A supplier to machine builders needs a six-axis collaborative robot arm with a sensing module and a two-finger gripper. Its customers build the arm into machine-tending and packing cells, where it works two shifts a day beside people, without a fence. It may stand on a floor, hang from a ceiling or sit on a wall. It must keep its pose and its workpiece when power fails. It must notice contact, and a two-channel stop must take off the drive torque without relying on software. The module has to see the fingers, light the work, listen and speak. Nothing may hang outside that can snag. Repairs are done on site.

This is a premium product, though price is still compared with rival arms. The maker is a precision machining and assembly shop. At 400 sets a year it can't pay for permanent dies for large metal parts, and its fitters build by hand at benches.

| Need | Target or limit |
|---|---|
| Payload at the tool face | 6 kg, of which 3.8 kg is workpiece |
| Reach, shoulder axis to wrist | 800 mm |
| Mass, complete | at most 30 kg |
| Speed of each axis | at least 180°/s |
| Turning at base and tool | at least ±160° |
| Repeatability | ±0.05 mm |
| Sealing, arm up to the tool face | IP66 |
| Supply | 48 V DC, 350 W rated |
| Surrounding air | up to 40 °C |
| Gripper opening | at least 90 mm |
| Tool face to fingertip ends | at most 250 mm |
| Length the module adds to a tool | at most 20 mm |
| Foot | six M8 on a 133 mm circle |
| Tool faces | ISO 9409-1-50-4-M6 |

# The design

## What each axis must hold

The worst pose is stretched level, holding a slim workpiece. The fingertips swing forward as they close, so the work then sits 214 mm beyond the tool face. That is 286 mm from the wrist centre and 1,086 mm from the shoulder axis.

- **Shoulder:** the arm beyond it is estimated at 11 kg, centred 0.5 m out. 11 × 9.81 × 0.5 = 54 N m. Module and gripper (1.2 and 1.0 kg) add 20 N m, and the work adds 3.8 × 9.81 × 1.086 = 40 N m. Total: about 115 N m.
- **Wrist bend:** 9.81 × (3.8 × 0.286 + 1.0 × 0.174 + 1.2 × 0.089) = 13.4 N m. The module's sideways offset and the tool flange's own weight make it about 13.7.

With a wall mounting, J1 carries about the same load as J2. Every motor therefore gets a spring-applied brake.

| Axis | Holding, N m (estimate) | Gear rated / peak, N m | Brake × 100, N m |
|---|---|---|---|
| J1, J2 | 115 | 125 / 204 | 250 |
| J3 | 51 | 60 / 107 | 120 |
| J4 | 14 | 28 / 57 | 120 |
| J5 | 13.7 | 14 / 36 | 40 |
| J6 | 1, work centred | 7.7 / 19 | 40 |

The motors give 1.67, 0.86 and 0.27 N m. Through 100:1 that is 167, 86 and 27 N m before gear losses, which covers the rated torques.

## Choices that shape the arm

| Question | Chosen | Rejected, and why |
|---|---|---|
| Joint sizes | Three, two joints of each | One large size: four joints of about 5 kg at elbow and wrist load J2 with 9.81 × (10 × 0.4 + 10 × 0.8) = 118 N m before any payload |
| Reducer | Strain wave, 100:1 | Planetary: one arc minute of backlash moves the wrist 0.23 mm at 800 mm |
| Forearm | Cranked 106 mm sideways | Straight: the wrist centre lies 106 mm off the J4 axis and sweeps a circle whenever J4 rolls |
| Module | Beside the tool axis, on a 17.2 mm tongue | In line: its 40 mm depth moves gripper and work 23 mm out and takes J5 to about 14.7 N m, over its rating |
| Jaws | Parallel links | Slides: 50 mm of travel each way needs rails as wide as the opening |

Upper arm and forearm are 400 mm each between axes. With the crank, the three wrist axes meet in one point.

## A joint with a hole through it

Each joint is a cartridge in a T-shaped housing. A crossed roller bearing at the seam carries the whole output, so no second support is needed. Behind it come gear, frameless motor, brake and driver board.

The rotor shaft is hollow. A tube fixed to the output runs back through it and shields the cables, with bores of 15, 12 and 8 mm. At the rear, one reader sees two magnetic rings, one on the shaft and one on the tube. The difference between them gives a torque estimate for sensing contact. At full reach, 200°/s is 3.8 m/s, so beside people a safety-rated limit in the controller caps the speed at what contact-force tests to ISO/TS 15066 allow.

At 200°/s the motor turns at 200 × 100 / 6 = 3,333 rpm. Ground pilots with 0.01 mm of play centre the gear from the output bearing. The stator is bonded into an aluminium case, so its heat passes to the castings without a fan.

## Seams that carry torque and keep water out

Each link joint is a spigot with an O-ring, a dowel for clocking and radial countersunk screws. In the large size, twelve M5 screws sit at 46 mm radius. J2's peak gives 204 / 0.046 / 12 = 370 N of shear on each, even without the dowel. The threads in the spigot are blind, so water can't pass the O-ring through them. A sprung steel band covers the screw heads.

Lip seals close the turning seams. Each cap squeezes a 1.5 mm foam gasket to 1 mm and has sealing screws.

## Seeing and gripping

The module's box leans 20° toward the tool. The fingertips lie about 18 to 27° off the camera's axis, so its view must open at least that far to each side. A lamp beside it lights the work, and the cover holds a speaker and four microphones; light and sound are to be tested in a cell.

A spindle drive pulls a yoke with 720 N. The yoke swings two 55 mm outer links, and inner links keep the jaws parallel. The yoke's pins act 12 mm from the pivots, so each pad gets 720 × 12 / (2 × 55) = 79 N times a factor of the angles. That makes 84 N at the weakest point of the stroke. I count on 75 N after friction.

Two dry pads at a friction of 0.6 then hold 90 N; for oily work the friction must be measured and the load cut to suit. On a standing arm, at J1's top speed and full reach, the work needs 3.8 × √(9.81² + (3.49² × 1.086)²) = 63 N. On a wall, or under a ceiling when J2 swings the arm, gravity adds directly at the lowest point: 3.8 × (9.81 + 3.49² × 1.086) = 88 N, so there a full load must move more slowly. The trade asks for twice the grip needed, so the controller keeps a full load under 45 / 3.8 = 11.8 m/s², gravity included; on a standing arm at full reach that allows J1, and J2 as the arm passes the level, √(√(11.8² − 9.81²) / 1.086) = 2.46 rad/s, about 140°/s. At the lowest point on a wall, or under a ceiling with J2, it leaves √((11.8 − 9.81) / 1.086) = 1.35 rad/s, about 78°/s. By the same sum J3 (0.686 m) gets 98°/s, and J4 and J5 (0.286 m) get 151°/s, on any mounting, when the load hangs below their axes. Brakes that close at speed may ask more of the grip, which must be worked out from their torque and the arm's inertia, then tested. The screw has 1 mm lead on Ø5, an angle of about 4°, so it locks itself.

## Pieces for 400 arms a year

| Pieces | Material | Process and what it asks |
|---|---|---|
| Base, six housings, upper arm tube, forearm | aluminium A356 | Sand cast, all but the base round cores; walls are about 5.5 to 6 mm in the two links, and 3 to 5 mm in the housing barrels after boring; only the interfaces are machined |
| Gear rings and plates, rotor shafts, output flanges | steel C45 | Turned; related seats ground in one holding |
| Motor cases, tool flange | aluminium 6061-T6 | Turned, then milled and drilled |
| Output tubes | stainless steel 304 | Turned from tube, ground |
| Caps, discs, module shells | PC-ABS | Injection moulded; drafted walls |
| Bands | stainless spring steel 301 | Laser-cut strip, rolled |
| Module chassis | stainless steel 304 | Laser-cut, one bend |
| Gripper frame, inner links, fingers and their guards | aluminium 6061-T6 | Milled |
| Outer links; yoke | aluminium 7075-T6; steel C45 | Milled, pin holes reamed |
| Gaskets; pads | foam; NBR | Die cut |

Gear sets, motors, brakes, bearings, encoders, seals, camera, spindle drive and fingertip sensors are bought.

## Power and cables

350 W at 48 V is 7.3 A, and the controller keeps peaks under 15 A. At 5 A for each plug contact, the first looms need three 0.5 mm² cores for each pole. Fuses step down along the arm from 10 to 6.3 to 3 A.

One loom runs from each board to the next, inside the links. Where it passes a hollow axis, its loose cores twist in a slack bow between a tie and a clamp. Module and gripper get 24 V and a data bus by spring pins at the tool faces, so no lead bridges them outside. Between the sensor and the inner link each fingertip sensor's lead has to bend, and a short length of it would lie open. A guard on each finger, held by two M2 screws, covers it. The link reaches 22.6 / 2 = 11.3 mm to the side and the guard's cover lies at 11.8 mm, which leaves 0.5 mm through the whole stroke. The guard's floor comes within 7.4 mm of the link's pin and the link's end has a radius of 4.5 mm, so the slit for the lead is at most 7.4 − 4.5 = 2.9 mm wide.

Each stop channel cuts the gate drivers' supply on every driver board, which also drops the brakes.

## Building and opening up

1. Build the rotor, motor case and gear plate. Press on the wave generator and the motor's encoder ring while the shaft's other end can still be supported.
2. Add the gear and output bearing, and slide the cartridge into its housing from the rear.
3. Fit the seal, output flange, tube and board.
4. Join the links from the base outward, threading each loom as its link goes on.
5. Close the caps, then bolt on module and gripper.

The brake has screws of its own, so it still holds the arm while a board is changed.

## Checked against the brief

| Target | Verdict |
|---|---|
| Payload 6 kg, work 3.8 kg | Not shown: by estimate, with the work centred between the pads, J5 uses 13.7 of 14 N m, J1 and J2 115 of 125; the pieces must be weighed |
| Reach | Met, 800 mm |
| Mass | Met, 26.2 kg |
| Speed | 200 and 230°/s designed; to be tested under load. Missed with 3.8 kg held: at full reach the grip allows J1, and J2 at the level, about 140°/s on a standing arm, but only about 78°/s on a wall or, for J2, under a ceiling; J3 gets 98°/s, J4 and J5 151°/s above a hanging load. Beside people, the contact-force tests set the speed |
| Turning at base and tool | Met, ±180° |
| Repeatability | To be tested |
| IP66 | To be tested |
| 48 V, 350 W | To be worked out, then tested, over a work cycle: J2 lifting a full load through the level at the 140°/s that the grip allows takes 115 × 2.46 = 283 W before losses |
| 40 °C air | To be tested; the heat of the large board's transistors, at 19 A peak, has to be worked out first |
| Gripper opening | Met, 100 mm |
| Tool face to fingertip ends | Met, 227 mm at most |
| Module length | Met, 17.2 mm |
| Foot and tool faces | Met: six 9 mm holes on 133 mm; four M6 on 50 mm, 63 mm register |
| Floor, ceiling or wall | Open, like the payload: on a wall J1 holds 115 N m |
| Repairs on site | Driver boards met, by three cap screws and three of their own; joints and links to be tried |
| Nothing outside that can snag | Met; at the fingertips a guard covers each sensor's lead, but for a slit of at most 2.9 mm beside the link |
| Hold without power | Brakes and screw sized for it; to be tested |
| Contact sensing, stop, camera view, two-shift wear | To be tested |
| Price | Not costed; due before release |

These weak spots stay open:

- J5 has almost no spare rated torque, so fast cycles at full load must be limited, or its gear enlarged.
- The axes have no hard stops; only the controller keeps the looms from being overwound. Stops must be added.
- Module and gripper are open to water; the buyer must say if cells are wet.
- The link seams have no connectors, so changing a link means drawing out its loom; if that is too slow on site, they need them.
- In the tool flange, the clocking dowel's hole leaves only 1 mm to the board's seat, which must shrink unless a strength sum clears it.

The two speed limits are set in the controller, which the model leaves out. Release waits for the contact-force tests that give the first of them its value, for a test that cuts the power at speed with 3.8 kg held, for the buyer's answers on wet cells and on the slower full-load moves, which only a stronger grip would speed up, and for the price, the hard stops and the other open points above.

design.py (build123d, millimetres) builds the pieces and their assembly, and ends with product, the parts list, where each made piece names the folder of its shop programs. Its other words: bodies: what moves as one, the first standing still; joins: how the copies of a body hold; joints: a tree, each at 0 in the pose drawn; stops: copies that meet at the end of a range; loops: pins that close a linkage; couples: gears, screws, belts and cables; cables: drawn only; order: each copy with the way it comes from, and how far; show: about six seconds of the product at work; stands: false if it is held, hung or bolted down; mounted: what a wall, door or bench holds; yearly: how many are made in a year; spec: the ratings, loads, sizes and flows of such a product; drives: what moves each axis; tools: tool points with their payload. Part 1 of 4:

FILE: design.py
"""Six-axis collaborative arm, 6 kg and 800 mm, with sensor module and two-finger gripper."""

from collections import defaultdict, namedtuple
from dataclasses import dataclass
from functools import cache
from math import acos, asin, cos, degrees, hypot, radians, sin, sqrt, tan

from build123d import *


FOOT_TURN, SHOULDER, ELBOW, ROLL, BEND, TWIST = 26, 36.5, 62.5, 5, 56.5, -3
RANGES = {"J1": 180, "J2": 120, "J3": 150, "J4": 180, "J5": 180, "J6": 180}  # each way; kept by the controller, without hard stops

# ---------------------------------------------------------------- links
BASE_HEIGHT, UPPER_ARM, FOREARM = 76, 400, 400
SEAM = 0.5  # gap between two links
LEAD = 0.5  # lead-in chamfer
EDGE = 0.3  # broken edge
SLIP = 0.04  # off a shaft's diameter
SQUEEZE = 0.25  # by which a rubber lip or plug is larger than its seat, on the diameter
TIGHT = 0.02  # grip of a press fit
LOCATE = 0.01  # play of the pilots that centre a strain wave gear, and of a bearing's sliding ring
CORD, REBATE = 1, (1.3, 0.75)  # O-ring, and the rebate at a spigot's tip on which it is stretched
BAND_THICK, BAND_SPLIT = 0.5, 2  # the split, in degrees

# ---------------------------------------------------------------- screws; all that go into metal are set with medium thread locker
PITCH = {2: 0.4, 2.5: 0.45, 3: 0.5, 4: 0.7, 5: 0.8, 6: 1, 8: 1, 12: 1, 20: 1.5}
CLEARANCE = {2: 2.4, 2.5: 2.9, 3: 3.4, 4: 4.5, 5: 5.5, 6: 6.6, 8: 9}
CAP_HEAD = {2: 3.8, 2.5: 4.5, 3: 5.5, 4: 7, 5: 8.5, 6: 10}
COUNTERBORE = {2: 4.3, 2.5: 5, 3: 6, 4: 8, 5: 9.5, 6: 11}
KEY = {2: 1.5, 2.5: 2, 3: 2.5, 4: 3, 5: 4, 6: 5}
FLAT_HEAD = 2.24  # ISO 10642: head over shank
BUTTON_HEAD = (1.75, 0.55)  # ISO 7380: the head's width and height over the shank
SUNK, SUNK_ROUND = 0.1, 0.3  # a countersunk head under a flat face, and under a round one
DRILL_POINT = 0.3  # height of a 118 degree point over its diameter
POST_FLATS, POST_THREAD, POST_SOCKET = {2: 3.5, 3: 5}, 5, 6

Screws = namedtuple("Screws", "count m length circle")
Ball = namedtuple("Ball", "name bore outside")
Seal = namedtuple("Seal", "shaft outside width")


@dataclass(frozen=True)
class Size:
    """One size of joint. z runs from the turning seam toward the cap, y toward the housing's branch."""

    name: str
    radius: float  # of the housing
    neck: float  # radius of the link that takes the output
    band: float
    cap_height: float
    cap_wall: float
    seam_slant: float
    top_slant: float
    disc: float
    post_circle: float  # the cap's screws
    cap_boss: float
    small: float  # thread of posts and cap screws
    bore: float
    spigot: float
    throat: float
    spigot_bore: float  # of a cast spigot: the rim screws' holes stay blind
    rim_screws: Screws
    dowel: float
    hub: float
    seal: float
    cross: tuple  # crossed roller bearing: bore, outside, width, parting of the rings
    hub_screws: Screws
    hub_dowels: Screws
    race_screws: Screws
    gear_size: int
    gear: float  # outside of circular spline and stator
    spline: float
    pilot: tuple  # of the circular spline: diameter and length
    cup: float
    boss: float  # diameter of the flexspline's boss
    gear_screws: Screws
    plate: float
    case_screws: Screws
    motor: float
    winding: float
    rotor: tuple
    ball: Ball  # behind the rotor
    front_ball: Ball
    tube_ball: Ball  # between rotor shaft and output tube
    tube_bore: float
    brake: tuple  # outside, length, screw circle
    post: float
    rear_screws: tuple  # lengths: the brake's own, and the board's, which pass through the brake
    loom: float
    lead: tuple  # the motor's: diameter, and length over the board
    poles: tuple  # of the loom's and the motor's sockets
    ratings: tuple  # motor and brake, N m
    grams: tuple  # stator, rotor, brake


LARGE = Size("Large", radius=53, neck=52, band=15, cap_height=27, cap_wall=2.5, seam_slant=18, top_slant=8, disc=80, post_circle=88,
             cap_boss=13, small=3, bore=96, spigot=92, throat=74, spigot_bore=66, rim_screws=Screws(12, 5, 12, 0), dowel=3, hub=58, seal=68,
             cross=(20, 92, 15, 63), hub_screws=Screws(8, 6, 35, 30), hub_dowels=Screws(2, 4, 24, 34), race_screws=Screws(8, 4, 30, 83),
             gear_size=25, gear=85, spline=10, pilot=(67, 3), cup=63.5, boss=40, gear_screws=Screws(8, 4, 25, 75), plate=6, case_screws=Screws(3, 3, 10, 0),
             motor=26, winding=6.5, rotor=(52, 61), ball=Ball("6706", 30, 37), front_ball=Ball("6706", 30, 37), tube_ball=Ball("6703", 17, 23), tube_bore=15,
             brake=(72, 10, 62), post=5, rear_screws=(14, 22), loom=4, lead=(3, 38), poles=(10, 10), ratings=(1.67, 2.5), grams=(400, 70, 240))
MEDIUM = Size("Medium", radius=40.5, neck=39.5, band=12, cap_height=24, cap_wall=2.2, seam_slant=25, top_slant=12, disc=63, post_circle=69.4,
              cap_boss=12, small=2, bore=74, spigot=70, throat=52, spigot_bore=48, rim_screws=Screws(10, 4, 10, 0), dowel=3, hub=45, seal=52,
              cross=(16, 70, 12, 48), hub_screws=Screws(8, 5, 30, 24), hub_dowels=Screws(2, 3, 20, 27), race_screws=Screws(8, 3, 22, 62),
              gear_size=20, gear=70, spline=7.5, pilot=(54, 3), cup=51, boss=32, gear_screws=Screws(8, 3, 16, 62), plate=5, case_screws=Screws(3, 2, 6, 0),
              motor=24, winding=5.5, rotor=(39, 47), ball=Ball("6704", 20, 27), front_ball=Ball("6705", 25, 32), tube_ball=Ball("6702", 15, 21), tube_bore=12,
              brake=(54, 8, 46), post=4, rear_screws=(12, 18), loom=3.5, lead=(2.5, 34), poles=(8, 6), ratings=(0.86, 1.2), grams=(270, 50, 110))
SMALL = Size("Small", radius=30.5, neck=29.5, band=8, cap_height=23, cap_wall=2, seam_slant=25, top_slant=4, disc=45.5, post_circle=50.6,
             cap_boss=17, small=2, bore=55, spigot=52, throat=40, spigot_bore=32, rim_screws=Screws(10, 2.5, 8, 0), dowel=2, hub=30, seal=37,
             cross=(11, 52, 10, 34), hub_screws=Screws(6, 4, 22, 17), hub_dowels=Screws(2, 3, 16, 18.5), race_screws=Screws(6, 2.5, 20, 45),
             gear_size=14, gear=50, spline=6, pilot=(38, 2), cup=35.5, boss=23, gear_screws=Screws(6, 2.5, 14, 44), plate=5, case_screws=Screws(3, 2, 6, 0),
             motor=19, winding=5.5, rotor=(25, 31), ball=Ball("6702", 15, 21), front_ball=Ball("6704", 20, 27), tube_ball=Ball("6700", 10, 15), tube_bore=8,
             brake=(40, 8, 34), post=4, rear_screws=(12, 18), loom=3, lead=(2, 26), poles=(6, 4), ratings=(0.27, 0.4), grams=(100, 18, 62))

WALL, SEAL_WIDTH, BALL_WIDTH, CASE_END = 5, 4, 4, 6  # front wall, lip seal, rotor bearings, motor case's end wall
AIR, PILOT, NOTCH, BOARD_THICK = 0.5, 3, 11, 1.6  # running room, pilots, cable notch, boards
GASKET, GASKET_GAP, DISC_THICK = 1.5, 1, 1.2  # closed-cell foam, squeezed by a third
SHIM_ROOM, END_PLAY = 0.8, 0.05  # behind the rotor's rear bearing; a shim is chosen to leave the rotor this play
CASE_RELIEF = 0.3  # ahead of the motor case, so that the gear's screws do not load the case's
FIRM = 0.03  # grip of the ground seats that carry the output tube and the encoder rings
HUB_RECESS, BOSS_RECESS, COLLAR = 1.5, 1, 2  # the output bearing centres flange and flexspline in its faces, and the gear ring by a collar
TUBE_LIP, TUBE_SEAL, LOOM_CLAMP = 1, 3, 6  # the output tube's stop in the flange, its lip seal, the clamp in its mouth
BRAKE_FLOAT, RING_HUB = 0.3, 3  # end play of the brake's disc on its flats; how far the motor's encoder ring reaches into the brake
FLAT_ROOM = 0.3  # across the wave generator's flats, so that its round seat alone centres it
POST_ANGLES = (30, 150, 270)
RIB_ANGLES, RIBS, RIB, RIB_PITCH, RIB_DEPTH, RIB_REACH = (60, 120, 200, 340), 3, 1.1, 3.5, 3, 3.5  # the caps' ribs, which reach into the housing
DRAFT = 1.5


@dataclass(frozen=True)
class Housing:
    """A T-shaped casting: the branch's axis lies `at` behind the seam and ends at `branch`; the cap's rim crosses the axis at `rim`."""

    name: str
    size: Size
    at: float
    branch: float
    rim: float
    blends: tuple  # radius between barrel and branch: toward the seam, at the flanks, toward the cap
    gear_set: str
    gear_length: float
    torque: tuple  # rated and peak, N m
    loom_way: tuple  # y and z at which the loom turns on its way into the branch


SHOULDER_HOUSING = Housing("Shoulder housing", LARGE, 57, 78, 96, (6, 60, 9), "Large", 34, (125, 204), ((42, 95), (52, 80), (52, 57)))
ELBOW_HOUSING = Housing("Elbow housing", MEDIUM, 63, 62, 102, (9, 40, 8), "Elbow", 29, (60, 107), ((32, 81), (52, 63)))
ROLL_HOUSING = Housing("Roll housing", MEDIUM, 48, 74, 70, (8, 90, 4), "Roll", 15, (28, 57), ((32, 67), (54, 48)))
BEND_HOUSING = Housing("Bend housing", SMALL, 44, 46, 86, (7.5, 40, 7.5), "Bend", 24, (14, 36), ((23.75, 65.5), (42, 44)))
WRIST_HOUSING = Housing("Wrist housing", SMALL, 36, 62, 60, (7.5, 80, 6), "Wrist", 13, (7.7, 19), ((23.75, 57.5), (42, 36)))
RATIO = 100

# base: radius and height along the flare
FOOT_RADIUS, FOOT_RIM, BASE_FLOOR = 76.5, 4, 8
FLARE = ((75.3, 10), (72.4, 19), (65.5, 29), (57.4, 39), (53.4, 50))
FOOT_HOLES, FOOT_CIRCLE, FOOT_SEAT, POCKET, POCKET_FLARE, POCKET_DRAFT = 6, 133, 12, 19, 30, 5
BOSS_WIDTH, BOSS_HEIGHT = 22, 23
SOCKET_BOSS, SOCKET_HEIGHT, SOCKET_THREAD = 30, 20, 20

TUBE_LENGTH = UPPER_ARM - SHOULDER_HOUSING.branch - ELBOW_HOUSING.branch
TUBE_RADII, TUBE_WALL = (51.5, 39.2), 6

# forearm: sections at even steps from the band, each from y0 to y1 and so wide
CRANK = BEND_HOUSING.at + WRIST_HOUSING.branch
FOREARM_LENGTH = FOREARM - ROLL_HOUSING.at - BEND_HOUSING.branch
FOREARM_WALL = 5.5
FOREARM_ROWS = ((-39.5, 39.5, 79), (-39.7, 39.5, 79), (-42, 39.3, 79), (-50, 37.5, 79), (-63, 33, 78), (-78, 24, 77), (-93, 11, 75),
                (-105, -6, 72), (-114, -23, 69), (-121, -39, 67), (-126.5, -52, 65), (-130.5, -62, 63.5), (-133, -68.5, 62), (-134.5, -72.5, 61),
                (-135.3, -75, 60.5), (-135.6, -76, 60), (-135.6, -76.3, 59.5), (-135.5, -76.5, 59), (-135.5, -76.5, 59), (-135.5, -76.5, 59),
                (-135.5, -76.5, 59))

# tool flange, ISO 9409-1-50-4-M6
ISO_CIRCLE, ISO_REGISTER, ISO_RECESS, ISO_DOWEL, ISO_SCREW = 50, 63, 31.5, 6, 6
FLANGE_LENGTH, LIGHT_WIDTH, LIGHT_RING = 36, 3.5, 62
ISO_DEPTH, ISO_DOWEL_LENGTH, SPIGOT = 6, 12, 5  # the recess, the dowels, and the spigots of module and gripper
DIAMOND_LAND, DIAMOND_ANGLE = 1.8, 30  # the lands of their diamond pins, and the slope of the reliefs
TOOL_SOCKET_AT, TOOL_SOCKET, ZERO_MARK = 23, 12, (140, 13.5, 2)  # the mark: angle, distance from the seam, diameter
TOOL_BOARD_AT, TOOL_BOARD_SEAT, TOOL_BOARD_SCREWS, TOOL_ROOM, TOOL_FLOOR, LEAD_HOLE, LED_CIRCLE = 16, 42, 36, 30, 2.5, 18, 37.4
CONTACT_RINGS, CONTACT_PIN, CONTACT_STEM = (0, 1.6, 3.2, 4.8), 1, 12  # 24 V and the tool bus pass both ISO faces by spring pins on rings

# sensor module; the tongue's z runs from the tool flange toward the tool, the box's x away from the bend and z away from the tool
MODULE_OFFSET, TONGUE_FROM, TONGUE_TO, TONGUE_RADIUS, TONGUE_FLARE, TONGUE_END = 17.2, 6, 15, 37.5, 24, 46
TONGUE_SCREWS, TAB_SUNK = (39, 31), 0.9  # sunk so far that they fill the chassis' threads
BOX_TILT, BOX_LENGTH, BOX_WIDTH, BOX_HEIGHT, BOX_CORNER, BOX_EDGE = 20, 123, 103, 36, 14, 6.5
BOX_SPLIT, BOX_WALL, BOX_RAMP, RAMP_FOOT = 8.5, 2.2, 40, 14
CROWN, CROWN_HEIGHT, CROWN_AT, GRILLE = (62, 66), 40, 72, (2, 5)  # over speaker and microphones
MEMBRANE, SPEAKER_MEMBRANE, EAR_MEMBRANE = 0.3, 28, 6  # they shut the grille's holes against water and let the sound through
BOX_SCREWS = tuple((x, y) for x in (23, 104) for y in (-39, 39))
WINDOW_FROM, WINDOW_TO, WINDOW_WIDTH, WINDOW_CUT, WINDOW_THICK, LAMP_AT, LAMP = 60, 114, 89, 16, 1, 68, 4
CHASSIS_AT, CHASSIS_THICK, CHASSIS_RADIUS, CHASSIS_WIDTH, CHASSIS_END, TAB_WIDTH, TAB_END = 9.2, 4, 4, 90, 112, 76, 33
CAMERA, CAMERA_AT, CAMERA_SCREWS, LENS_SLOT = (24, 64, 19), 94, 56, (14, 46)
MODULE_BOARD, MODULE_BOARD_AT, MODULE_BOARD_SCREWS, MODULE_SPACER, MODULE_LEAD_AT = (46, 62), 54, (38, 54), 3, 20
CHANNEL, CHANNEL_AT, GROMMET = 3.5, 8.6, 14  # for the module's lead
TOOL_TURN, TONGUE_SEAT = 22.5, 10.7  # the tool's holes lie between the tongue's own sunk screws
AERIAL, AERIAL_AT, AERIAL_PLUG = (8, 30, 1), 33, (54, -12)

# gripper: z runs from the module toward the fingertips, the jaws open along y
COUPLING, COUPLING_HEIGHT, BRACKET_SCREWS = 66, 11, 42
BRACKET, BRACKET_STEP, PALM, EAR_WIDTH, EAR_THICK, EAR_END = 63, 20, 31, 31, 5, 52
CHEEK, CHEEK_THICK, CHEEK_AT, CHEEK_SCREWS, CHEEK_SEAT = 43, 6, 41.5, 24, 2.5
BODY_WIDTH, BODY_THICK, SIDE_PLATE, BODY_EDGE = 56, 32, 4.5, 2.5
BODY_OUTLINE = ((28, 90), (37, 101), (36, 116), (24, 130), (10, 134))  # half width and z, from the neck to the nose
EAR_SCREWS, LID_SCREWS = (36.5, 46.5), tuple((y, z) for y in (-22, 22) for z in (57, 78))
MOTOR_ROOM, GEARHEAD, GEARHEAD_AT, GRIP_MOTOR = (34, 37, 75), (28, 12), 74, (22, 26)
SCREW_LEAD, SCREW_DIAMETER, SCREW_COLLAR, NUT = 1, 5, 6.5, (8, 8)
OUTER_PIVOT, INNER_PIVOT, LINK, LINK_ANGLE = (20, 104), (9, 123), 55, 55
LINK_WIDTH, LINK_THICK, CLEVIS, CLEVIS_DEPTH, FINGER_THICK, PIN, PIN_PLAY = 22.6, 9, 10.6, 7.5, 10.2, 4, 0.03
OUTER_SLOT, INNER_SLOT, FINGER_SLOT = (20, 10, 3, 4), (18, 7, 2, 2), (146.5, 11, 3, 5)  # place, length, width, depth
RIVET, RIVET_AT, RIVET_HEAD = 4, (28, 2), (10, 0.5)  # in the inner link; its head lies over the fingertip's lead
GROOVE, GROOVE_ENDS = (2, 1.8), (3.5, 8.3)  # for that lead, in the inner link's hidden flank: width and depth; off the middle at pivot and knuckle
LINK_PLAY = 0.04  # of the pins in the links, before the anodising takes over half of it
TOE = 0.35  # degrees by which each pad leans in at its tip, so that it lies flat once the pins' play is taken up
FORK, FORK_WIDTH, FORK_ANGLE, YOKE_PINS, YOKE_PIN, YOKE = 16, 8.4, 29, 8, 3, (10, 23, 8)
GUIDE, GUIDE_DEPTH, GUIDE_FROM, GUIDE_TO = 5, 2, 90, 118.5  # the grooves in body and lid in which the yoke's fins run
GUIDE_PLAY, LID_RELIEF = 0.1, 0.4  # the body's groove guides the yoke; the lid's is so much wider
TIP, TIP_AT, JAW = 26, 173.5, 48
PAD, PAD_PLATE, TIP_SENSOR, TIP_HEAD, TIP_CAP = 2, 3.5, 3.5, 6, 7
SENSOR_STUB, STUB_RECESS, PLATE_SCREW = 14, 2, 2.5  # the stub passes through the finger into the cap
GUARD_FOOT, GUARD_INSIDE, GUARD_REACH = 2, 6.7, 7.9  # of the finger's guard: heights over the finger's flank
GUARD_SCREWS = ((62.4, 142.6), (62.4, 147))  # y and z
POD, POD_AT, POD_WALL, POD_ROOF = (11, 44, 42), 85, 2, 1.5
GRIP_BOARD, GRIP_BOARD_SCREWS, GRIP_SOCKETS, LID_WINDOW = (30, 37), (11.5, 81), (9.5, 70.8, 91), (10.4, 5.2)
THERMAL_PAD, THERMAL_PAD_AT = (8, 11, 1.2), 73  # under the board's H-bridge, squeezed to the spacers' height
FLANK_MARK = (8, 58.5, 2)  # x, z and diameter


# ================================================================ helpers
Hole = namedtuple("Hole", "kind at along d depth sink through", defaults=(0, False))
UP, DOWN = Vector(0, 0, 1), Vector(0, 0, -1)


def polar(radius, angle, z=0):
    return Vector(radius * cos(radians(angle)), radius * sin(radians(angle)), z)


def angles(count, start=0):
    return [start + 360 * k / count for k in range(count)]


def pattern(screws, z, start=0):
    return [polar(screws.circle / 2, a, z) for a in angles(screws.count, start)]


def frame(parent, origin, z, y):
    return parent * Location(Plane(origin, x_dir=Vector(y).cross(Vector(z)), z_dir=z))


def point(place, *at):
    return (place * Pos(*at)).position


def way(place, *along):
    return point(place, *along) - place.position


def facing(at, z):
    return Location(Plane(at, z_dir=z))


def moved(holes, place):
    return [h._replace(at=point(place, h.at), along=way(place, h.along)) for h in holes]


def chamfered(*corners):
    """A closed outline; a third number breaks that corner."""
    out = []
    for k, (a, b, *size) in enumerate(corners):
        for other in (corners[k - 1], corners[(k + 1) % len(corners)]) if size else ():
            share = size[0] / hypot(other[0] - a, other[1] - b)
            out.append((a + (other[0] - a) * share, b + (other[1] - b) * share))
        if not size:
            out.append((a, b))
    return out


def outline(corners, plane=Plane.XY):
    """A face through the corners; a third number rounds that corner."""
    face = Face(Wire.make_polygon([c[:2] for c in corners]))
    for x, y, radius in (c for c in corners if len(c) > 2):
        face = face.fillet_2d(radius, [face.vertices().sort_by_distance((x, y, 0))[0]])
    return plane * face


def section(corners):
    """Half a section through a round piece: radius and z."""
    return outline(corners, Plane.XZ)


def ring_section(inside, outside, z0, z1, edge=0):
    broken = (edge,) if edge else ()
    return chamfered((outside / 2, z0, *broken), (outside / 2, z1, *broken), (inside / 2, z1, *broken), (inside / 2, z0, *broken))


def drilled_depth(hole):
    """How deep the drill goes at its full diameter, and that diameter."""
    if hole.kind == "tapped":
        return hole.depth + (0 if hole.through else 2 * PITCH[hole.d]), hole.d - PITCH[hole.d]
    if hole.kind == "reamed":
        return hole.depth + (0 if hole.through else 0.6), hole.d - 0.2
    return hole.depth, hole.d


def cutter(hole):
    """The room that a hole takes. Kinds: plain, flat (bottomed), tapped, reamed."""
    r, (deep, core) = hole.d / 2, drilled_depth(hole)
    mouth = [(0, -0.5), (hole.sink / 2 + 0.5, -0.5), (r, hole.sink / 2 - r)] if hole.sink else [(0, -0.5), (r, -0.5)]
    if hole.through or hole.kind == "flat":
        floor = [(r, hole.depth), (0, hole.depth)]
    else:
        floor = [(r, hole.depth), *([(core / 2, hole.depth), (core / 2, deep)] if deep > hole.depth else []), (0, deep + DRILL_POINT * core)]
    return facing(hole.at, hole.along) * Solid.revolve(section(mouth + floor), 360, Axis.Z)


def cutters(holes):
    return [cutter(h) for h in holes]


def countersunk(at, along, m, depth, sunk=SUNK):
    return Hole("plain", at, along, CLEARANCE[m], depth, FLAT_HEAD * m + 2 * sunk, True)


def counterbored(at, along, m, seat, depth):
    return [Hole("flat", at, along, COUNTERBORE[m], seat), Hole("plain", at, along, CLEARANCE[m], depth, through=True)]


# A round-ended slot, sunk from the line between its ends' centres.
Slot = namedtuple("Slot", "start end along width depth")


def slot(middle, lengthwise, along, length, width, depth):
    half = Vector(lengthwise) * (length - width) / 2
    return Slot(Vector(middle) - half, Vector(middle) + half, Vector(along), width, depth)


def slot_cutter(k):
    with BuildPart() as room:
        with BuildSketch(Plane((k.start + k.end) / 2, k.end - k.start, k.along)):
            SlotCenterToCenter((k.end - k.start).length, k.width)
        extrude(amount=k.depth)
    return room.part


def turned(profile, holes=()):
    """A round piece, revolved from its half section and then drilled."""
    with BuildPart() as piece:
        revolve(section(profile), Axis.Z)
        if holes:
            add(cutters(holes), mode=Mode.SUBTRACT)
    return piece.part


# ================================================================ the joint between two links: spigot, dowel, radial screws under a band
DOWEL_ANGLE, DOWEL_LENGTH = 270, 8
DOWEL_FLOAT = 0.6  # by which a clocking dowel's slot is longer than wide


def dowel_slot(s, at, along, depth):
    """It points to the axis: the pilot centres, and the dowel only clocks."""
    width = s.dowel + PIN_PLAY
    return slot(at, Vector(at.X, at.Y).normalized(), along, width + DOWEL_FLOAT, width, depth)


def band_seat(s):
    return s.neck - BAND_THICK


def rim_angles(s):
    return angles(s.rim_screws.count, DOWEL_ANGLE + 180 / s.rim_screws.count)


def rim_height(s):
    return -(s.band + SEAM) / 2


def dowel_place(s):
    """In the middle of the socket's floor, one and a half diameters from spigot and throat."""
    return polar((s.spigot + s.throat) / 4, DOWEL_ANGLE, -s.band)


def socket_holes(s):
    """In the link that takes a spigot; z = 0 is the seam."""
    wall = band_seat(s) - s.spigot / 2 + 1
    return [*(countersunk(polar(band_seat(s), a, rim_height(s)), polar(-1, a), s.rim_screws.m, wall, SUNK_ROUND) for a in rim_angles(s)),
            Hole("reamed", dowel_place(s), DOWN, s.dowel + PIN_PLAY, DOWEL_LENGTH / 2 - 0.5)]


def spigot_holes(s):
    """The threads are blind, so that no water passes the O-ring by."""
    radius = (s.spigot - SLIP) / 2
    depth = radius - band_seat(s) + SUNK_ROUND + s.rim_screws.length + 1
    return [*(Hole("tapped", polar(radius, a, rim_height(s)), polar(-1, a), s.rim_screws.m, depth) for a in rim_angles(s)),
            Hole("reamed", dowel_place(s), UP, s.dowel + (SLIP if s is SMALL else -TIGHT), DOWEL_LENGTH / 2 + 1)]


def socket_cuts(s):
    """What is machined off a link's end: its face, the bore for the spigot, and the band's seat."""
    out, seat, bore = s.neck + 4, band_seat(s), s.spigot / 2
    return [(0, -s.band), (bore, -s.band), (bore, -SEAM - LEAD), (bore + LEAD, -SEAM), (seat, -SEAM), (seat, -s.band), (out, -s.band), (out, 10), (0, 10)]


def spigot_tip(s):
    """From the end face over the O-ring's rebate to the spigot's outside."""
    out, step = (s.spigot - SLIP) / 2, REBATE[1] - s.band
    return [(out - REBATE[0], -s.band), (out - REBATE[0], step), (out - EDGE, step), (out, step + EDGE)]


def spigot_section(s):
    bore = s.spigot_bore / 2 + 0.05
    return [(bore, 0), (bore, -s.band), *spigot_tip(s), ((s.spigot - SLIP) / 2, 0)]


@cache
def o_ring(s):
    """z = 0 is the socket's floor."""
    with BuildPart() as piece:
        with Locations((0, 0, REBATE[1] / 2)):
            Torus(spigot_tip(s)[0][0] + CORD / 2, CORD / 2)
    return piece.part


def band_width(s):
    return s.band - SEAM - 0.3


@cache
def band(s):
    with BuildPart() as piece:
        revolve(section(ring_section(2 * band_seat(s), 2 * s.neck, 0, band_width(s))), Axis.Z, 360 - BAND_SPLIT)
    return piece.part


# ================================================================ castings
def slant(z, angle):
    """A plane that crosses the axis at z and rises toward the branch."""
    return Plane((0, 0, z), x_dir=(1, 0, 0), z_dir=(0, -sin(radians(angle)), cos(radians(angle))))


def mouth(h):
    """The seam of the joint that the housing's branch takes."""
    return frame(Location(), (0, h.branch, h.at), (0, 1, 0), (0, 0, -1))


def rim_plane(h):
    return slant(h.rim, h.size.seam_slant).offset(-GASKET_GAP)


def blended_branch(h, length):
    """The branch, with a fillet into the barrel that widens toward the flanks."""
    barrel, neck, (front, flank, rear) = h.size.radius - 0.25, h.size.neck, h.blends
    meridians = []
    for a in angles(48):
        c, s = cos(radians(a)), sin(radians(a))
        r = (rear if s > 0 else front) * (1 - c**4) + flank * c**4
        centre = Vector((neck + r) * c, sqrt((barrel + r) ** 2 - ((neck + r) * c) ** 2), h.at + (neck + r) * s)
        start, end = Vector(-centre.X, -centre.Y, 0).normalized(), Vector(-c, 0, -s)
        arc = [centre + (start * (1 - k / 4) + end * (k / 4)).normalized() * r for k in range(5)]
        meridians.append([Vector(arc[0].X, -2, arc[0].Z), *arc, Vector(arc[-1].X, length, arc[-1].Z)])
    wires = [Wire([Edge.make_spline(row, periodic=True, parameters=list(range(len(row) + 1)))]) for row in zip(*meridians)]
    sides = [Shell.make_loft(wires[:2], True), Shell.make_loft(wires[1:-1]), Shell.make_loft(wires[-2:], True)]
    return Solid(Shell([Face(wires[0]), *(f for side in sides for f in side.faces()), Face(wires[-1])])).fix()


@cache
def housing_skin(h, stock=0):
    """The outside, with stock on the three machined ends."""
    s = h.size
    with BuildPart() as skin:
        with Locations((0, 0, -30)):
            Cylinder(s.radius, h.rim + 80, rotation=(0, 0, -90), align=(Align.CENTER, Align.CENTER, Align.MIN))
        add(blended_branch(h, h.branch + stock))
        split(bisect_by=Plane.XY.offset(-stock))
        split(bisect_by=rim_plane(h).offset(stock), keep=Keep.BOTTOM)
    return skin.part


def branch_throat(h):
    """It stays as cored."""
    return Solid.make_cylinder(h.size.throat / 2, h.branch, Plane((0, 0, h.at), x_dir=(0, 0, -1), z_dir=(0, 1, 0)))


def housing_bore(h):
    s = h.size
    seat, race, shoulder = race_end(s) - COLLAR - 1, (s.cross[1] + 2 * LOCATE) / 2, s.seal / 2 - 0.7  # the shoulder bears on the outer ring alone
    return [(s.seal / 2 + LEAD, 0), (s.seal / 2, LEAD), (s.seal / 2, SEAL_WIDTH), (shoulder, SEAL_WIDTH), (shoulder, WALL),
            (race, WALL), (race, seat - 2 * LEAD), (race + 2 * LEAD, seat), (s.bore / 2, seat), (s.bore / 2, h.rim + s.radius)]


def race_dowel(s, z):
    """It clocks housing, output bearing and gear ring."""
    return polar(s.race_screws.circle / 2, 90 / s.race_screws.count, z)


def housing_holes(h):
    s = h.size
    return [*(countersunk(at, UP, s.race_screws.m, WALL + 0.2) for at in pattern(s.race_screws, 0)), *moved(socket_holes(s), mouth(h))]


def housing_slot(s):
    return dowel_slot(s, race_dowel(s, 0), UP, WALL + 0.2)


@cache
def housing(h):
    bore = housing_bore(h)
    with BuildPart() as piece:
        add(housing_skin(h))
        add(branch_throat(h), mode=Mode.SUBTRACT)
        revolve(section([(0, 0), *bore, (0, bore[-1][1])]).rotate(Axis.Z, -90), Axis.Z, mode=Mode.SUBTRACT)
        revolve(mouth(h) * section(socket_cuts(h.size)), Axis((0, 0, h.at), (0, 1, 0)), mode=Mode.SUBTRACT)
        add([*cutters(housing_holes(h)), slot_cutter(housing_slot(h.size))], mode=Mode.SUBTRACT)
    return piece.part


def foot_angles():
    return angles(FOOT_HOLES)


SOCKET_ANGLE = 90


def foot_pocket():
    """Round behind the bolt, with flanks that open outward."""
    apex, end = FOOT_CIRCLE / 2 - POCKET / 2 / sin(radians(POCKET_FLARE)), FOOT_RADIUS + 2
    half = (end - apex) * tan(radians(POCKET_FLARE))
    return outline([(apex, 0, POCKET / 2), (end, -half), (end, half)])


@cache
def base_skin(stock=0):
    top = BASE_HEIGHT - LARGE.band
    with BuildPart() as skin:
        with BuildSketch(Plane.XZ):
            with BuildLine():
                Spline((FOOT_RADIUS, FOOT_RIM), *FLARE, (LARGE.neck, top), tangents=((-0.1, 1), (-0.03, 1)))
                Polyline((LARGE.neck, top), (LARGE.neck - 0.32, BASE_HEIGHT + stock), (0, BASE_HEIGHT + stock), (0, -stock),
                         (FOOT_RADIUS + (FOOT_RIM + stock) * tan(radians(DRAFT)), -stock), (FOOT_RADIUS, FOOT_RIM))
            make_face()
        revolve()
        for side, width, height in ((-1, BOSS_WIDTH, BOSS_HEIGHT), (1, SOCKET_BOSS, SOCKET_HEIGHT + SOCKET_BOSS / 2)):
            reach = sqrt(FOOT_RADIUS**2 - (width / 2) ** 2) + 0.3
            with BuildSketch(Plane.XY.offset(1)):
                with Locations((0, side * (reach - 15))):
                    RectangleRounded(width, 30, 1.5)
            extrude(amount=height - 1, taper=DRAFT)
        for a in foot_angles():
            with BuildSketch(Plane.XY.offset(FOOT_SEAT)):
                add(Rot(0, 0, a) * foot_pocket())
            extrude(amount=top - FOOT_SEAT - 1, taper=-POCKET_DRAFT, mode=Mode.SUBTRACT)
    return skin.part


def base_socket_place():
    reach = sqrt(FOOT_RADIUS**2 - (SOCKET_BOSS / 2) ** 2) - 1
    return polar(reach, SOCKET_ANGLE, SOCKET_HEIGHT)


def base_holes():
    at, inward = base_socket_place(), polar(-1, SOCKET_ANGLE)
    return [*(Hole("plain", polar(FOOT_CIRCLE / 2, a), UP, CLEARANCE[8], FOOT_SEAT + 1, through=True) for a in foot_angles()),
            *moved(socket_holes(LARGE), Pos(0, 0, BASE_HEIGHT)),
            Hole("flat", at - inward * 2, inward, SOCKET_BOSS - 5, 2),
            Hole("tapped", at, inward, SOCKET_THREAD, hypot(at.X, at.Y) - LARGE.throat / 2 + 4, through=True)]


def base_cavity(top):
    floor = LARGE.throat / 2 - 2
    return section([(0, BASE_FLOOR), (floor, BASE_FLOOR, 3), (LARGE.throat / 2, BASE_HEIGHT - LARGE.band), (LARGE.throat / 2, top), (0, top)])


@cache
def make_base():
    with BuildPart() as piece:
        add(base_skin())
        revolve(base_cavity(BASE_HEIGHT), Axis.Z, mode=Mode.SUBTRACT)
        revolve(Pos(0, 0, BASE_HEIGHT) * section(socket_cuts(LARGE)), Axis.Z, mode=Mode.SUBTRACT)
        add(cutters(base_holes()), mode=Mode.SUBTRACT)
    return piece.part


TUBE_TOP = frame(Location(), (0, 0, TUBE_LENGTH), (0, 0, -1), (0, 1, 0))


def tube_inside():
    (low, high), foot, head, ring = TUBE_RADII, LARGE.spigot_bore / 2, MEDIUM.spigot_bore / 2, 2
    return [(foot, -LARGE.band), (foot, ring), (low - TUBE_WALL - 1, ring + 24),
            (high - TUBE_WALL + 1, TUBE_LENGTH - ring - 24), (head, TUBE_LENGTH - ring), (head, TUBE_LENGTH + MEDIUM.band)]


def tube_profile():
    foot, head = (LARGE.spigot - SLIP) / 2, (MEDIUM.spigot - SLIP) / 2
    return [*spigot_tip(LARGE), (foot, 0), (TUBE_RADII[0], 0), (TUBE_RADII[1], TUBE_LENGTH), (head, TUBE_LENGTH),
            *((r, TUBE_LENGTH - z) for r, z in spigot_tip(MEDIUM)[::-1]), *tube_inside()[::-1]]


def tube_holes():
    return [*spigot_holes(LARGE), *moved(spigot_holes(MEDIUM), TUBE_TOP)]


@cache
def make_upper_arm_tube():
    return turned(tube_profile(), tube_holes())


FOREARM_ROOT = frame(Location(), (0, 0, 0), (0, 0, -1), (0, 1, 0))
FOREARM_TIP = frame(Location(), (0, -CRANK, FOREARM_LENGTH), (0, 0, -1), (0, 1, 0))


def forearm_loft(wall=0):
    """The cranked body from band to band, or with a wall the room inside it, which narrows to a throat at each end."""
    step, last, wires = (FOREARM_LENGTH - MEDIUM.band) / (len(FOREARM_ROWS) - 1), len(FOREARM_ROWS) - 1, []
    for k, (y0, y1, width) in enumerate(FOREARM_ROWS):
        before, after = FOREARM_ROWS[max(k - 1, 0)], FOREARM_ROWS[min(k + 1, last)]
        thick = wall and {0: MEDIUM.neck - MEDIUM.throat / 2, 1: wall + 3,
                          last - 2: wall + 0.5, last - 1: wall + 3, last: SMALL.neck - SMALL.spigot_bore / 2}.get(k, wall)
        low, high = (thick * (hypot(1, (after[i] - before[i]) / (2 * step)) if 0 < k < last else 1) for i in (0, 1))
        y0, y1, half = y0 + low, y1 - high, width / 2 - thick
        rim = [(half * sin(radians(a)), (y0 + y1) / 2 + (y1 - y0) / 2 * cos(radians(a)), MEDIUM.band + k * step) for a in angles(24)]
        wires.append(Wire([Edge.make_spline(rim, periodic=True, parameters=list(range(25)))]))
    return Solid.make_loft(wires)


def forearm_holes():
    return [*moved(socket_holes(MEDIUM), FOREARM_ROOT), *moved(spigot_holes(SMALL), FOREARM_TIP)]


@cache
def make_forearm():
    s, seat = MEDIUM, band_seat(MEDIUM)
    with BuildPart() as piece:
        add(forearm_loft())
        add(forearm_loft(FOREARM_WALL), mode=Mode.SUBTRACT)
        revolve(section(chamfered((seat, SEAM), (seat, s.band), (s.spigot / 2, s.band), (s.spigot / 2, SEAM, LEAD))), Axis.Z)
        revolve(FOREARM_TIP * section(spigot_section(SMALL)), Axis((0, -CRANK, 0), UP))
        add(cutters(forearm_holes()), mode=Mode.SUBTRACT)
    return piece.part


# ================================================================ caps
def cap_radius(s, z):
    return s.radius + 0.3 - z * tan(radians(DRAFT))


def cap_body(s, wall=0):
    """The cap's outside, or with a wall the room inside it. z = 0 is where its rim crosses the axis."""
    low, high, top = -s.radius, s.cap_height + s.radius, slant(s.cap_height, s.top_slant).offset(-wall)
    with BuildPart() as body:
        revolve(section([(0, low), (cap_radius(s, low) - wall, low), (cap_radius(s, high) - wall, high), (0, high)]).rotate(Axis.Z, -90), Axis.Z)
        split(bisect_by=top, keep=Keep.BOTTOM)
        fillet(body.faces().sort_by(Axis.Z)[-1].edges(), 0.8 if wall else s.cap_wall + 0.3)
    return body.part


def cap_posts(s, z=0):
    return [polar(s.post_circle / 2, a, z) for a in POST_ANGLES]


def cap_floor(s):
    return s.cap_boss + 2


def cap_bosses(s):
    """They stand free in the large cap, and run into the wall of the others."""
    r, run = COUNTERBORE[s.small] / 2 + 1.1, 0 if s is LARGE else 6
    with BuildPart() as bosses:
        with BuildSketch(Plane.XY.offset(s.cap_boss)):
            for a in POST_ANGLES:
                with Locations(polar(s.post_circle / 2 + run / 2, a)):
                    SlotCenterToCenter(run, 2 * r, rotation=a) if run else Circle(r)
        extrude(amount=s.cap_height, taper=-1)
    return bosses.solids()


def cap_recesses(s):
    """What is sunk from the top: screw wells, the disc's bed, and the service opening under the disc."""
    well, hole, deep = COUNTERBORE[s.small] / 2, CLEARANCE[s.small] / 2, s.cap_height
    screw = section([(0, -0.5), (hole, -0.5), (hole, 2), (well - 0.05, 2), (well + 0.3, deep), (0, deep)])
    lean = tan(radians(s.top_slant + 3))
    bed = section([(0, -s.cap_wall - 2), (s.disc / 4 - 1, -s.cap_wall - 2), (s.disc / 4, -DISC_THICK + 0.3), (s.disc / 2 + 0.05, -DISC_THICK + 0.3),
                   (s.disc / 2 + 0.05 + 2 * lean, -DISC_THICK + 2.3), (0, -DISC_THICK + 2.3)])
    return [*(Pos(at) * Solid.revolve(screw, 360, Axis.Z) for at in cap_posts(s, s.cap_boss)),
            slant(s.cap_height, s.top_slant) * Solid.revolve(bed, 360, Axis.Z)]


def rib_tip(s, angle):
    return (polar(s.bore / 2, angle).Y * sin(radians(s.seam_slant)) - GASKET_GAP) / cos(radians(s.seam_slant)) - RIB_REACH


def rib_room(s):
    """How near to the axis motor case and board make way for the ribs."""
    return s.bore / 2 - RIB_DEPTH - 0.4


@cache
def cap_ribs(s, angle):
    with BuildPart() as ribs:
        with BuildSketch(Plane.XY.offset(rib_tip(s, angle)).rotated((0, 0, angle))):
            with Locations((s.bore / 2 - RIB_DEPTH, 0)), GridLocations(0, RIB_PITCH, 1, RIBS):
                Rectangle(10, RIB, align=(Align.MIN, Align.CENTER))
        extrude(amount=s.cap_height + s.radius / 2, taper=-0.55)
    return ribs.solids()


@cache
def cap_fingers(s):
    """The ribs' ends, with a lead-in: they centre the cap in the housing's bore and take its knocks."""
    r = s.bore / 2 - 0.1
    fit = Solid.revolve(section(chamfered((0, 0), (r - 0.1, 0, 0.8), (r + 0.05, 8), (0, 8))), 360, Axis.Z)
    return [finger for a in RIB_ANGLES for rib in cap_ribs(s, a) for finger in (rib & Pos(0, 0, rib_tip(s, a)) * Rot(0, 0, -90) * fit).solids()]


@cache
def cap_room(s):
    return cap_body(s, s.cap_wall).cut(*cap_bosses(s), *(rib for a in RIB_ANGLES for rib in cap_ribs(s, a)))


@cache
def cap(s):
    with BuildPart() as piece:
        add(cap_body(s))
        add(cap_room(s), mode=Mode.SUBTRACT)
        split(bisect_by=slant(0, s.seam_slant))
        add(cap_fingers(s))
        add(cap_recesses(s), mode=Mode.SUBTRACT)
    return piece.part


def disc_profile(s):
    """A flat ring round a dished middle, which lies in the cap's service opening."""
    r, dish = s.disc / 2, s.disc / 4 - 2
    return [(0, -0.7), (dish, -0.7), (dish + 0.7, 0), (r, 0), (r - 0.04, DISC_THICK), (dish + 0.4, DISC_THICK), (dish - 0.6, DISC_THICK - 0.7),
            (0, DISC_THICK - 0.7)]


@cache
def cap_disc(s):
    return turned(disc_profile(s))


def gasket_radii(s):
    stretch = 1 / cos(radians(s.seam_slant))
    return [(r, r * stretch) for r in (s.radius + 0.2, s.bore / 2 + 0.15)]


@cache
def gasket(s):
    outer, inner = gasket_radii(s)
    with BuildPart() as piece:
        with BuildSketch():
            Ellipse(*outer)
            Ellipse(*inner, mode=Mode.SUBTRACT)
        extrude(amount=GASKET)
    return piece.part


# ================================================================ the drive's made pieces
# The motor's pieces have z = 0 at the rear of the circular spline.
def race_end(s):
    return WALL + s.cross[2]


def gear_end(h):
    return race_end(h.size) + h.gear_length


def motor_room(s):
    return s.plate + s.motor + 2 * AIR


def case_end(s):
    return motor_room(s) + CASE_END


def stack(s):
    """From where to where the stator's iron and the magnets run."""
    return s.plate + AIR + s.winding, s.plate + AIR + s.motor - s.winding


def brake_end(s):
    return case_end(s) + s.brake[1]


def board_height(s):
    return brake_end(s) + s.post


def tube_diameter(s):
    return s.tube_ball.bore - LOCATE


def flange_bore(s):
    """For the output tube."""
    return tube_diameter(s) - FIRM


def output_ring_bore(s):
    return s.tube_ball.bore - 0.5


def tube_seat(s):
    """For the output's encoder ring."""
    return output_ring_bore(s) + FIRM


def cam_bore(s):
    """Of the wave generator, ahead of the rotor's front journal."""
    return s.front_ball.bore - 1.5


def shaft_seat(s):
    """For the brake's disc, behind the rear journal."""
    return s.ball.bore - 1


def motor_ring_bore(s):
    return shaft_seat(s) - 1.5


def ring_seat(s):
    """For the motor's encoder ring."""
    return motor_ring_bore(s) + FIRM


def hub_screw_seat(s):
    return s.hub_screws.m - s.band


def hub_dowels(s, z):
    return pattern(s.hub_dowels, z, 180 / s.hub_screws.count)


def dowel_start(s):
    """Of the three dowels in the output bearing, which stand out equally at both its faces."""
    return WALL + (s.cross[2] - s.hub_dowels.length) / 2


def gear_screw_seat(s):
    return s.plate - AIR - s.gear_screws.length


def gear_screw_start(s):
    return 180 / s.gear_screws.count


def case_angles(s):
    """Between the gear screws."""
    return {8: (0, 135, 225), 6: (0, 120, 240)}[s.gear_screws.count]


def flange_profile(s):
    rim, hub, bore, face = (s.spigot - SLIP) / 2, (s.hub - LOCATE) / 2, flange_bore(s) / 2, WALL + HUB_RECESS
    recess, floor = (s.hub_screws.circle + COUNTERBORE[s.hub_screws.m]) / 2, hub_screw_seat(s)
    return chamfered(*spigot_tip(s), (rim, -SEAM, EDGE), (hub, -SEAM), (hub, face, LEAD), (bore, face, EDGE), (bore, floor + TUBE_LIP),
                     (s.tube_bore / 2, floor + TUBE_LIP), (s.tube_bore / 2, floor, EDGE), (recess, floor), (recess, -s.band, EDGE))


def flange_holes(s):
    face = WALL + HUB_RECESS
    return [*(Hole("plain", at, DOWN, CLEARANCE[s.hub_screws.m], face - hub_screw_seat(s), through=True) for at in pattern(s.hub_screws, face)),
            *(Hole("reamed", at, DOWN, s.hub_dowels.m + PIN_PLAY, face - dowel_start(s) + AIR) for at in hub_dowels(s, face)), *spigot_holes(s)]


@cache
def output_flange(s):
    return turned(flange_profile(s), flange_holes(s))


def output_tube_profile(h):
    s = h.size
    start, end = hub_screw_seat(s) + TUBE_LIP, gear_end(h) + brake_end(s) + 2.4
    out, seat, bore = tube_diameter(s) / 2, tube_seat(s) / 2, s.tube_bore / 2
    return chamfered((out, start, 0.2), (out, end - 2), (seat, end - 2), (seat, end, 0.2), (bore, end), (bore, start))


@cache
def output_tube(h):
    return turned(output_tube_profile(h))


def gear_ring_seats(s):
    """On the output bearing, and round the circular spline's pilot. Both are ground in one holding, and they alone centre the gear."""
    return s.cross[1] + LOCATE, s.pilot[0] + LOCATE


def gear_ring_profile(h):
    s = h.size
    out, spigot, bore, front, end = case_radius(s), s.gear / 2 - 0.05, s.cup / 2 + 0.75, -h.gear_length, -s.spline
    (collar, pilot), floor = (d / 2 for d in gear_ring_seats(s)), end - s.pilot[1] - 0.2
    return chamfered((out, front - COLLAR, LEAD), (out, end - PILOT, EDGE), (spigot, end - PILOT), (spigot, end, LEAD), (pilot, end, EDGE), (pilot, floor),
                     (bore, floor), (bore, front, EDGE), (collar, front), (collar, front - COLLAR, EDGE))


def gear_ring_holes(h):
    s, front, length = h.size, -h.gear_length, h.gear_length - h.size.spline
    depth = s.race_screws.length + SUNK - race_end(s) + 1.2
    through = depth + 4 > length
    return [*(Hole("tapped", at, UP, s.race_screws.m, length if through else depth, through=through) for at in pattern(s.race_screws, front)),
            *(x for at in pattern(s.gear_screws, front, gear_screw_start(s))
              for x in counterbored(at, UP, s.gear_screws.m, gear_screw_seat(s) - front, length))]


def gear_ring_slot(h):
    s = h.size
    return dowel_slot(s, race_dowel(s, -h.gear_length), UP, WALL - dowel_start(s) + AIR)


@cache
def gear_ring(h):
    with BuildPart() as piece:
        revolve(section(gear_ring_profile(h)), Axis.Z)
        add([*cutters(gear_ring_holes(h)), slot_cutter(gear_ring_slot(h))], mode=Mode.SUBTRACT)
    return piece.part


def ball_seat(ball):
    """The rotor's bearings are pressed on the shaft, and slide in their seats."""
    return ball.outside + LOCATE


def plate_hub(s):
    """It holds a lip seal toward the gear and, behind a web, the rotor's front bearing."""
    return SEAL_WIDTH + 1 + BALL_WIDTH


def plate_diameter(s):
    return s.gear - LOCATE


def gear_plate_profile(s):
    out, seat, seal, end = plate_diameter(s) / 2, ball_seat(s.front_ball) / 2, s.front_ball.outside / 2, plate_hub(s)
    return chamfered((out, 0, EDGE), (out, s.plate, LEAD), (seal + 2.5, s.plate), (seal + 2.5, end, EDGE), (seat, end, EDGE), (seat, end - BALL_WIDTH),
                     (seal - 1, end - BALL_WIDTH), (seal - 1, SEAL_WIDTH), (seal, SEAL_WIDTH), (seal, 0, EDGE))


def gear_plate_holes(s):
    out = plate_diameter(s) / 2
    depth = s.case_screws.length + 0.2 - (s.bore - s.gear) / 2 + 1
    return [*(Hole("tapped", at, UP, s.gear_screws.m, s.plate, through=True) for at in pattern(s.gear_screws, 0, gear_screw_start(s))),
            *(Hole("tapped", polar(out, a, s.plate / 2), polar(-1, a), s.case_screws.m, depth) for a in case_angles(s))]


@cache
def gear_plate(s):
    return turned(gear_plate_profile(s), gear_plate_holes(s))


def winding_diameter(s):
    return s.gear - (12 if s is LARGE else 6)


def case_radius(s):
    """The output bearing centres the cartridge; gear ring and motor case go in freely."""
    return s.bore / 2 - 0.08


def motor_case_profile(s):
    out, bore, room, seat = case_radius(s), s.gear / 2, motor_room(s), ball_seat(s.ball) / 2
    step, front, floor = winding_diameter(s) / 2 + AIR, CASE_RELIEF - s.spline - PILOT, room + BALL_WIDTH + SHIM_ROOM
    return chamfered((out, front, EDGE), (out, case_end(s), EDGE), (seat - 1, case_end(s)), (seat - 1, floor), (seat, floor), (seat, room, EDGE),
                     (step, room), (step, stack(s)[1]), (bore, stack(s)[1]), (bore, front, LEAD))


def brake_posts(s, z=0):
    return [polar(s.brake[2] / 2, a, z) for a in POST_ANGLES]


def brake_screws(s, z=0):
    """Between the board's screws: the brake holds the arm while a board is changed."""
    return [polar(s.brake[2] / 2, a + 60, z) for a in POST_ANGLES]


def motor_case_holes(s):
    out, end = case_radius(s), case_end(s)
    return [*(Hole("tapped", at, DOWN, s.small, CASE_END, through=True) for at in [*brake_posts(s, end), *brake_screws(s, end)]),
            *(Hole("tapped", at, DOWN, s.small, POST_THREAD + 1) for at in cap_posts(s, end)),
            *(countersunk(polar(out, a, s.plate / 2), polar(-1, a), s.case_screws.m, out - s.gear / 2 + 0.5, 0.2) for a in case_angles(s))]


def case_notch(s):
    """Where the notch for the leads and the loom begins: y and z."""
    return s.brake[0] / 2, stack(s)[1] + 1


def case_flats():
    """For those ribs of the cap that reach down beside the case."""
    return [a for a in RIB_ANGLES if a > 180]


@cache
def motor_case(s):
    y, z = case_notch(s)
    with BuildPart() as piece:
        revolve(section(motor_case_profile(s)), Axis.Z)
        with BuildSketch(Plane.XY.offset(z)):
            with Locations((0, y + 10)):
                RectangleRounded(NOTCH, 20, 2.5)
            for a in case_flats():
                with Locations(polar(rib_room(s) + 5, a)):
                    Rectangle(10, s.bore, rotation=a)
        extrude(amount=case_end(s) - z, mode=Mode.SUBTRACT)
        add(cutters(motor_case_holes(s)), mode=Mode.SUBTRACT)
    return piece.part


def journal_diameter(ball):
    return ball.bore + LOCATE / 2


def cam_seat(s):
    """Matched to the wave generator's bore: in the large size the fit holds 900 N, against 260 N of thrust at peak torque."""
    return cam_bore(s) + LOCATE


def pocket_diameter(s):
    return s.tube_ball.outside - LOCATE / 2


def tube_ball_at(s):
    return -s.spline + AIR + TUBE_SEAL + AIR

def rotor_shaft_profile(s):
    front, rear, cam = journal_diameter(s.front_ball) / 2, journal_diameter(s.ball) / 2, cam_seat(s) / 2
    front_shoulder, rear_shoulder = s.front_ball.bore / 2 + 1.25, s.ball.bore / 2 + 1.25
    rotor, disc, ring, bore = (s.rotor[0] - SLIP) / 2, (shaft_seat(s) - SLIP) / 2, ring_seat(s) / 2, s.tube_ball.bore / 2 + AIR
    pocket, floor = pocket_diameter(s) / 2, tube_ball_at(s) + BALL_WIDTH
    start, (first, last), room, step, end = -s.spline + AIR, stack(s), motor_room(s), brake_end(s) - RING_HUB, brake_end(s) - AIR
    return chamfered((cam, start, EDGE), (cam, -AIR), (front, -AIR, EDGE), (front, plate_hub(s)), (front_shoulder, plate_hub(s)), (front_shoulder, first),
                     (rotor, first, LEAD), (rotor, last), (rotor + 1.5, last), (rotor + 1.5, last + 2), (rear_shoulder, last + 2), (rear_shoulder, room),
                     (rear, room), (rear, case_end(s) + AIR, 0.2), (disc, case_end(s) + AIR), (disc, step), (ring, step), (ring, end, 0.2), (bore, end, 0.2),
                     (bore, floor + AIR), (pocket - 1, floor + AIR), (pocket - 1, floor), (pocket, floor), (pocket, start, EDGE))


def across_flats(seat):
    return seat - 1.2


def shaft_flats(s):
    """The pairs of flats that drive wave generator and brake disc: their width, and their stretch of z."""
    return (across_flats(cam_bore(s)), -s.spline, -AIR), (across_flats(shaft_seat(s)), case_end(s) + AIR, brake_end(s))


@cache
def rotor_shaft(s):
    with BuildPart() as piece:
        revolve(section(rotor_shaft_profile(s)), Axis.Z)
        for width, start, end in shaft_flats(s):
            with Locations((0, 0, start)), PolarLocations(width / 2, 2):
                Box(2, width, end - start, align=(Align.MIN, Align.CENTER, Align.MIN), mode=Mode.SUBTRACT)
    return piece.part


def driver_board_cuts(s):
    """Radius of the board, of its middle hole and of the notches round the cap's posts, and where the loom's notch begins."""
    return s.bore / 2 - 1.2, 1.6 * s.loom, COUNTERBORE[s.small] / 2 + (2.2 if s is not SMALL else 0.6), loom_channel(s) - 2.7 * s.loom


def loom_channel(s):
    return (s.brake[0] + s.bore) / 4


def loom_bend(s):
    return BEND_RADIUS * s.loom + 0.2


def tie_place(s):
    """Where the loom from the hollow axis is tied to the board, before its plug."""
    return Pos(polar(loom_bend(s) + TIE_ROOM / 2, LOOM_ANGLE)) * Rot(0, 0, LOOM_ANGLE)


@cache
def driver_board(s):
    radius, middle, notch, start = driver_board_cuts(s)
    with BuildPart() as piece:
        with BuildSketch():
            Circle(radius)
            with Locations(polar(1.1 * s.loom, LOOM_ANGLE)):
                Circle(middle, mode=Mode.SUBTRACT)
            with Locations(*cap_posts(s)):
                Circle(notch, mode=Mode.SUBTRACT)
            with Locations(*brake_posts(s)):
                Circle(spacer_hole(s.small) / 2, mode=Mode.SUBTRACT)
            for a in RIB_ANGLES:
                with Locations(polar(rib_room(s) - 0.2 + 5, a)):
                    RectangleRounded(10, RIBS * RIB_PITCH - 0.5, 1, rotation=a, mode=Mode.SUBTRACT)
            with Locations(tie_place(s)), GridLocations(0, s.loom + TIE_THICK + 0.2, 1, 2):
                SlotOverall(TIE_WIDTH + 1.2, TIE_THICK + 0.4, mode=Mode.SUBTRACT)
            with Locations((0, start + 15)):
                RectangleRounded(NOTCH, 30, 2, mode=Mode.SUBTRACT)
        extrude(amount=BOARD_THICK)
    return piece.part


# ================================================================ the drive's bought pieces
# The gear sets have their series' pilots, bosses and bolt circles; output bearings and brakes are drilled to order; rollers, balls and teeth are left out
def race_line(s, gap):
    """The V of the crossed rollers, between the bearing's two rings."""
    r, middle, v = s.cross[3] / 2 + gap, WALL + s.cross[2] / 2, s.cross[2] / 6
    return [(r, WALL), (r, middle - v), (r + v, middle), (r, middle + v), (r, race_end(s))]


def through_holes(screws, z, depth, start=0):
    return [Hole("plain", at, UP, CLEARANCE[screws.m], depth, through=True) for at in pattern(screws, z, start)]


@cache
def cross_outer(s):
    out = s.cross[1] / 2
    return turned(chamfered((out, WALL, LEAD), (out, race_end(s), LEAD), *race_line(s, 0.1)[::-1]),
                  [*through_holes(s.race_screws, WALL, s.cross[2]), Hole("reamed", race_dowel(s, WALL), UP, s.dowel - TIGHT, s.cross[2], through=True)])


@cache
def cross_inner(s):
    bore, hub, boss, front, rear = s.cross[0] / 2, s.hub / 2, s.boss / 2, WALL + HUB_RECESS, race_end(s) - BOSS_RECESS
    return turned(chamfered(*race_line(s, 0), (boss, race_end(s)), (boss, rear), (bore, rear, EDGE), (bore, front, EDGE), (hub, front), (hub, WALL)),
                  [*through_holes(s.hub_screws, front, rear - front),
                   *(Hole("reamed", at, UP, s.hub_dowels.m - TIGHT, rear - front, through=True) for at in hub_dowels(s, front))])


def boss_length(s):
    return hub_screw_seat(s) + s.hub_screws.length + AIR - race_end(s) + BOSS_RECESS


def flexspline_threads(s):
    return [Hole("tapped", at, UP, s.hub_screws.m, boss_length(s), through=True) for at in pattern(s.hub_screws, race_end(s) - BOSS_RECESS)]


@cache
def flexspline(h):
    s, wall = h.size, 0.5
    face, web, end, cup, bore, boss = race_end(s) - BOSS_RECESS, race_end(s) + 1, gear_end(h) - 0.2, s.cup / 2, s.cross[0] / 2, (s.boss - LOCATE) / 2
    dowels = [Hole("reamed", at, UP, s.hub_dowels.m + PIN_PLAY, boss_length(s), through=True) for at in hub_dowels(s, face)]
    return turned(chamfered((boss, face, EDGE), (boss, web), (cup, web, 0.8), (cup, end), (cup - wall, end), (cup - wall, web + wall, 0.5), (boss, web + wall),
                            (boss, face + boss_length(s)), (bore, face + boss_length(s)), (bore, face)), [*flexspline_threads(s), *dowels])


@cache
def circular_spline(s):
    out, pilot, bore, front = (s.gear - LOCATE) / 2, s.pilot[0] / 2, s.cup / 2 + 0.1, -s.spline - s.pilot[1]
    return turned(chamfered((out, -s.spline, EDGE), (out, 0, EDGE), (bore, 0, EDGE), (bore, front, EDGE), (pilot, front, EDGE), (pilot, -s.spline)),
                  through_holes(s.gear_screws, -s.spline, s.spline, gear_screw_start(s)))


def keyed(seat, play, profile):
    """A round hub whose bore has two flats."""
    bore = seat / 2
    heights = [z for r, z in profile if r < bore + 0.01]
    with BuildPart() as piece:
        with BuildSketch(Plane.XY.offset(min(heights))):
            Circle(bore + 1)
            Rectangle(across_flats(seat) + play, 2 * bore + 3, mode=Mode.SUBTRACT)
        extrude(amount=max(heights) - min(heights))
        revolve(section(profile), Axis.Z)
    return piece.part


@cache
def wave_generator(s):
    out, bore, front, race = s.cup / 2 - 0.6, cam_bore(s) / 2, -s.spline + AIR, s.cup * 0.37
    return keyed(cam_bore(s), FLAT_ROOM, chamfered((out, front, EDGE), (out, -AIR, EDGE), (out - 1.5, -AIR), (out - 1.5, -1.2), (race + 1, -1.2),
                                                   (race + 1, -AIR), (bore, -AIR), (bore, front)))


@cache
def stator(s):
    (first, last), out, coil, bore = stack(s), (s.gear - SLIP) / 2, winding_diameter(s) / 2, s.rotor[1] / 2 + AIR
    front, rear = first - s.winding, last + s.winding
    return turned(chamfered((coil, front, 1.5), (coil, first), (out, first, EDGE), (out, last, EDGE), (coil, last), (coil, rear, 1.5), (bore + 1, rear, 1),
                            (bore + 1, last), (bore, last), (bore, first), (bore + 1, first), (bore + 1, front, 1)))


@cache
def rotor(s):
    return turned(ring_section(*s.rotor, *stack(s), EDGE))


def ball_line(ball, gap):
    """The groove between a ball bearing's two rings."""
    r, middle = min(ball.bore + 3, ball.outside - 3) / 2 + gap, BALL_WIDTH / 2
    return [(r, 0), (r, middle - 0.6), (r + 0.6, middle), (r, middle + 0.6), (r, BALL_WIDTH)]


@cache
def ball_inner(ball):
    return turned(chamfered(*ball_line(ball, 0), (ball.bore / 2, BALL_WIDTH, 0.2), (ball.bore / 2, 0, 0.2)))


@cache
def ball_outer(ball):
    return turned(chamfered((ball.outside / 2, 0, 0.2), (ball.outside / 2, BALL_WIDTH, 0.2), *ball_line(ball, 0.1)[::-1]))


@cache
def rotor_shim(s):
    """It takes the wave generator's thrust from the bearing's outer ring alone; z = 0 is that ring's face."""
    return turned(ring_section(s.ball.outside - 2.5, s.ball.outside - 0.2, END_PLAY, SHIM_ROOM))


def brake_disc_radius(s):
    return s.brake[2] / 2 - s.small
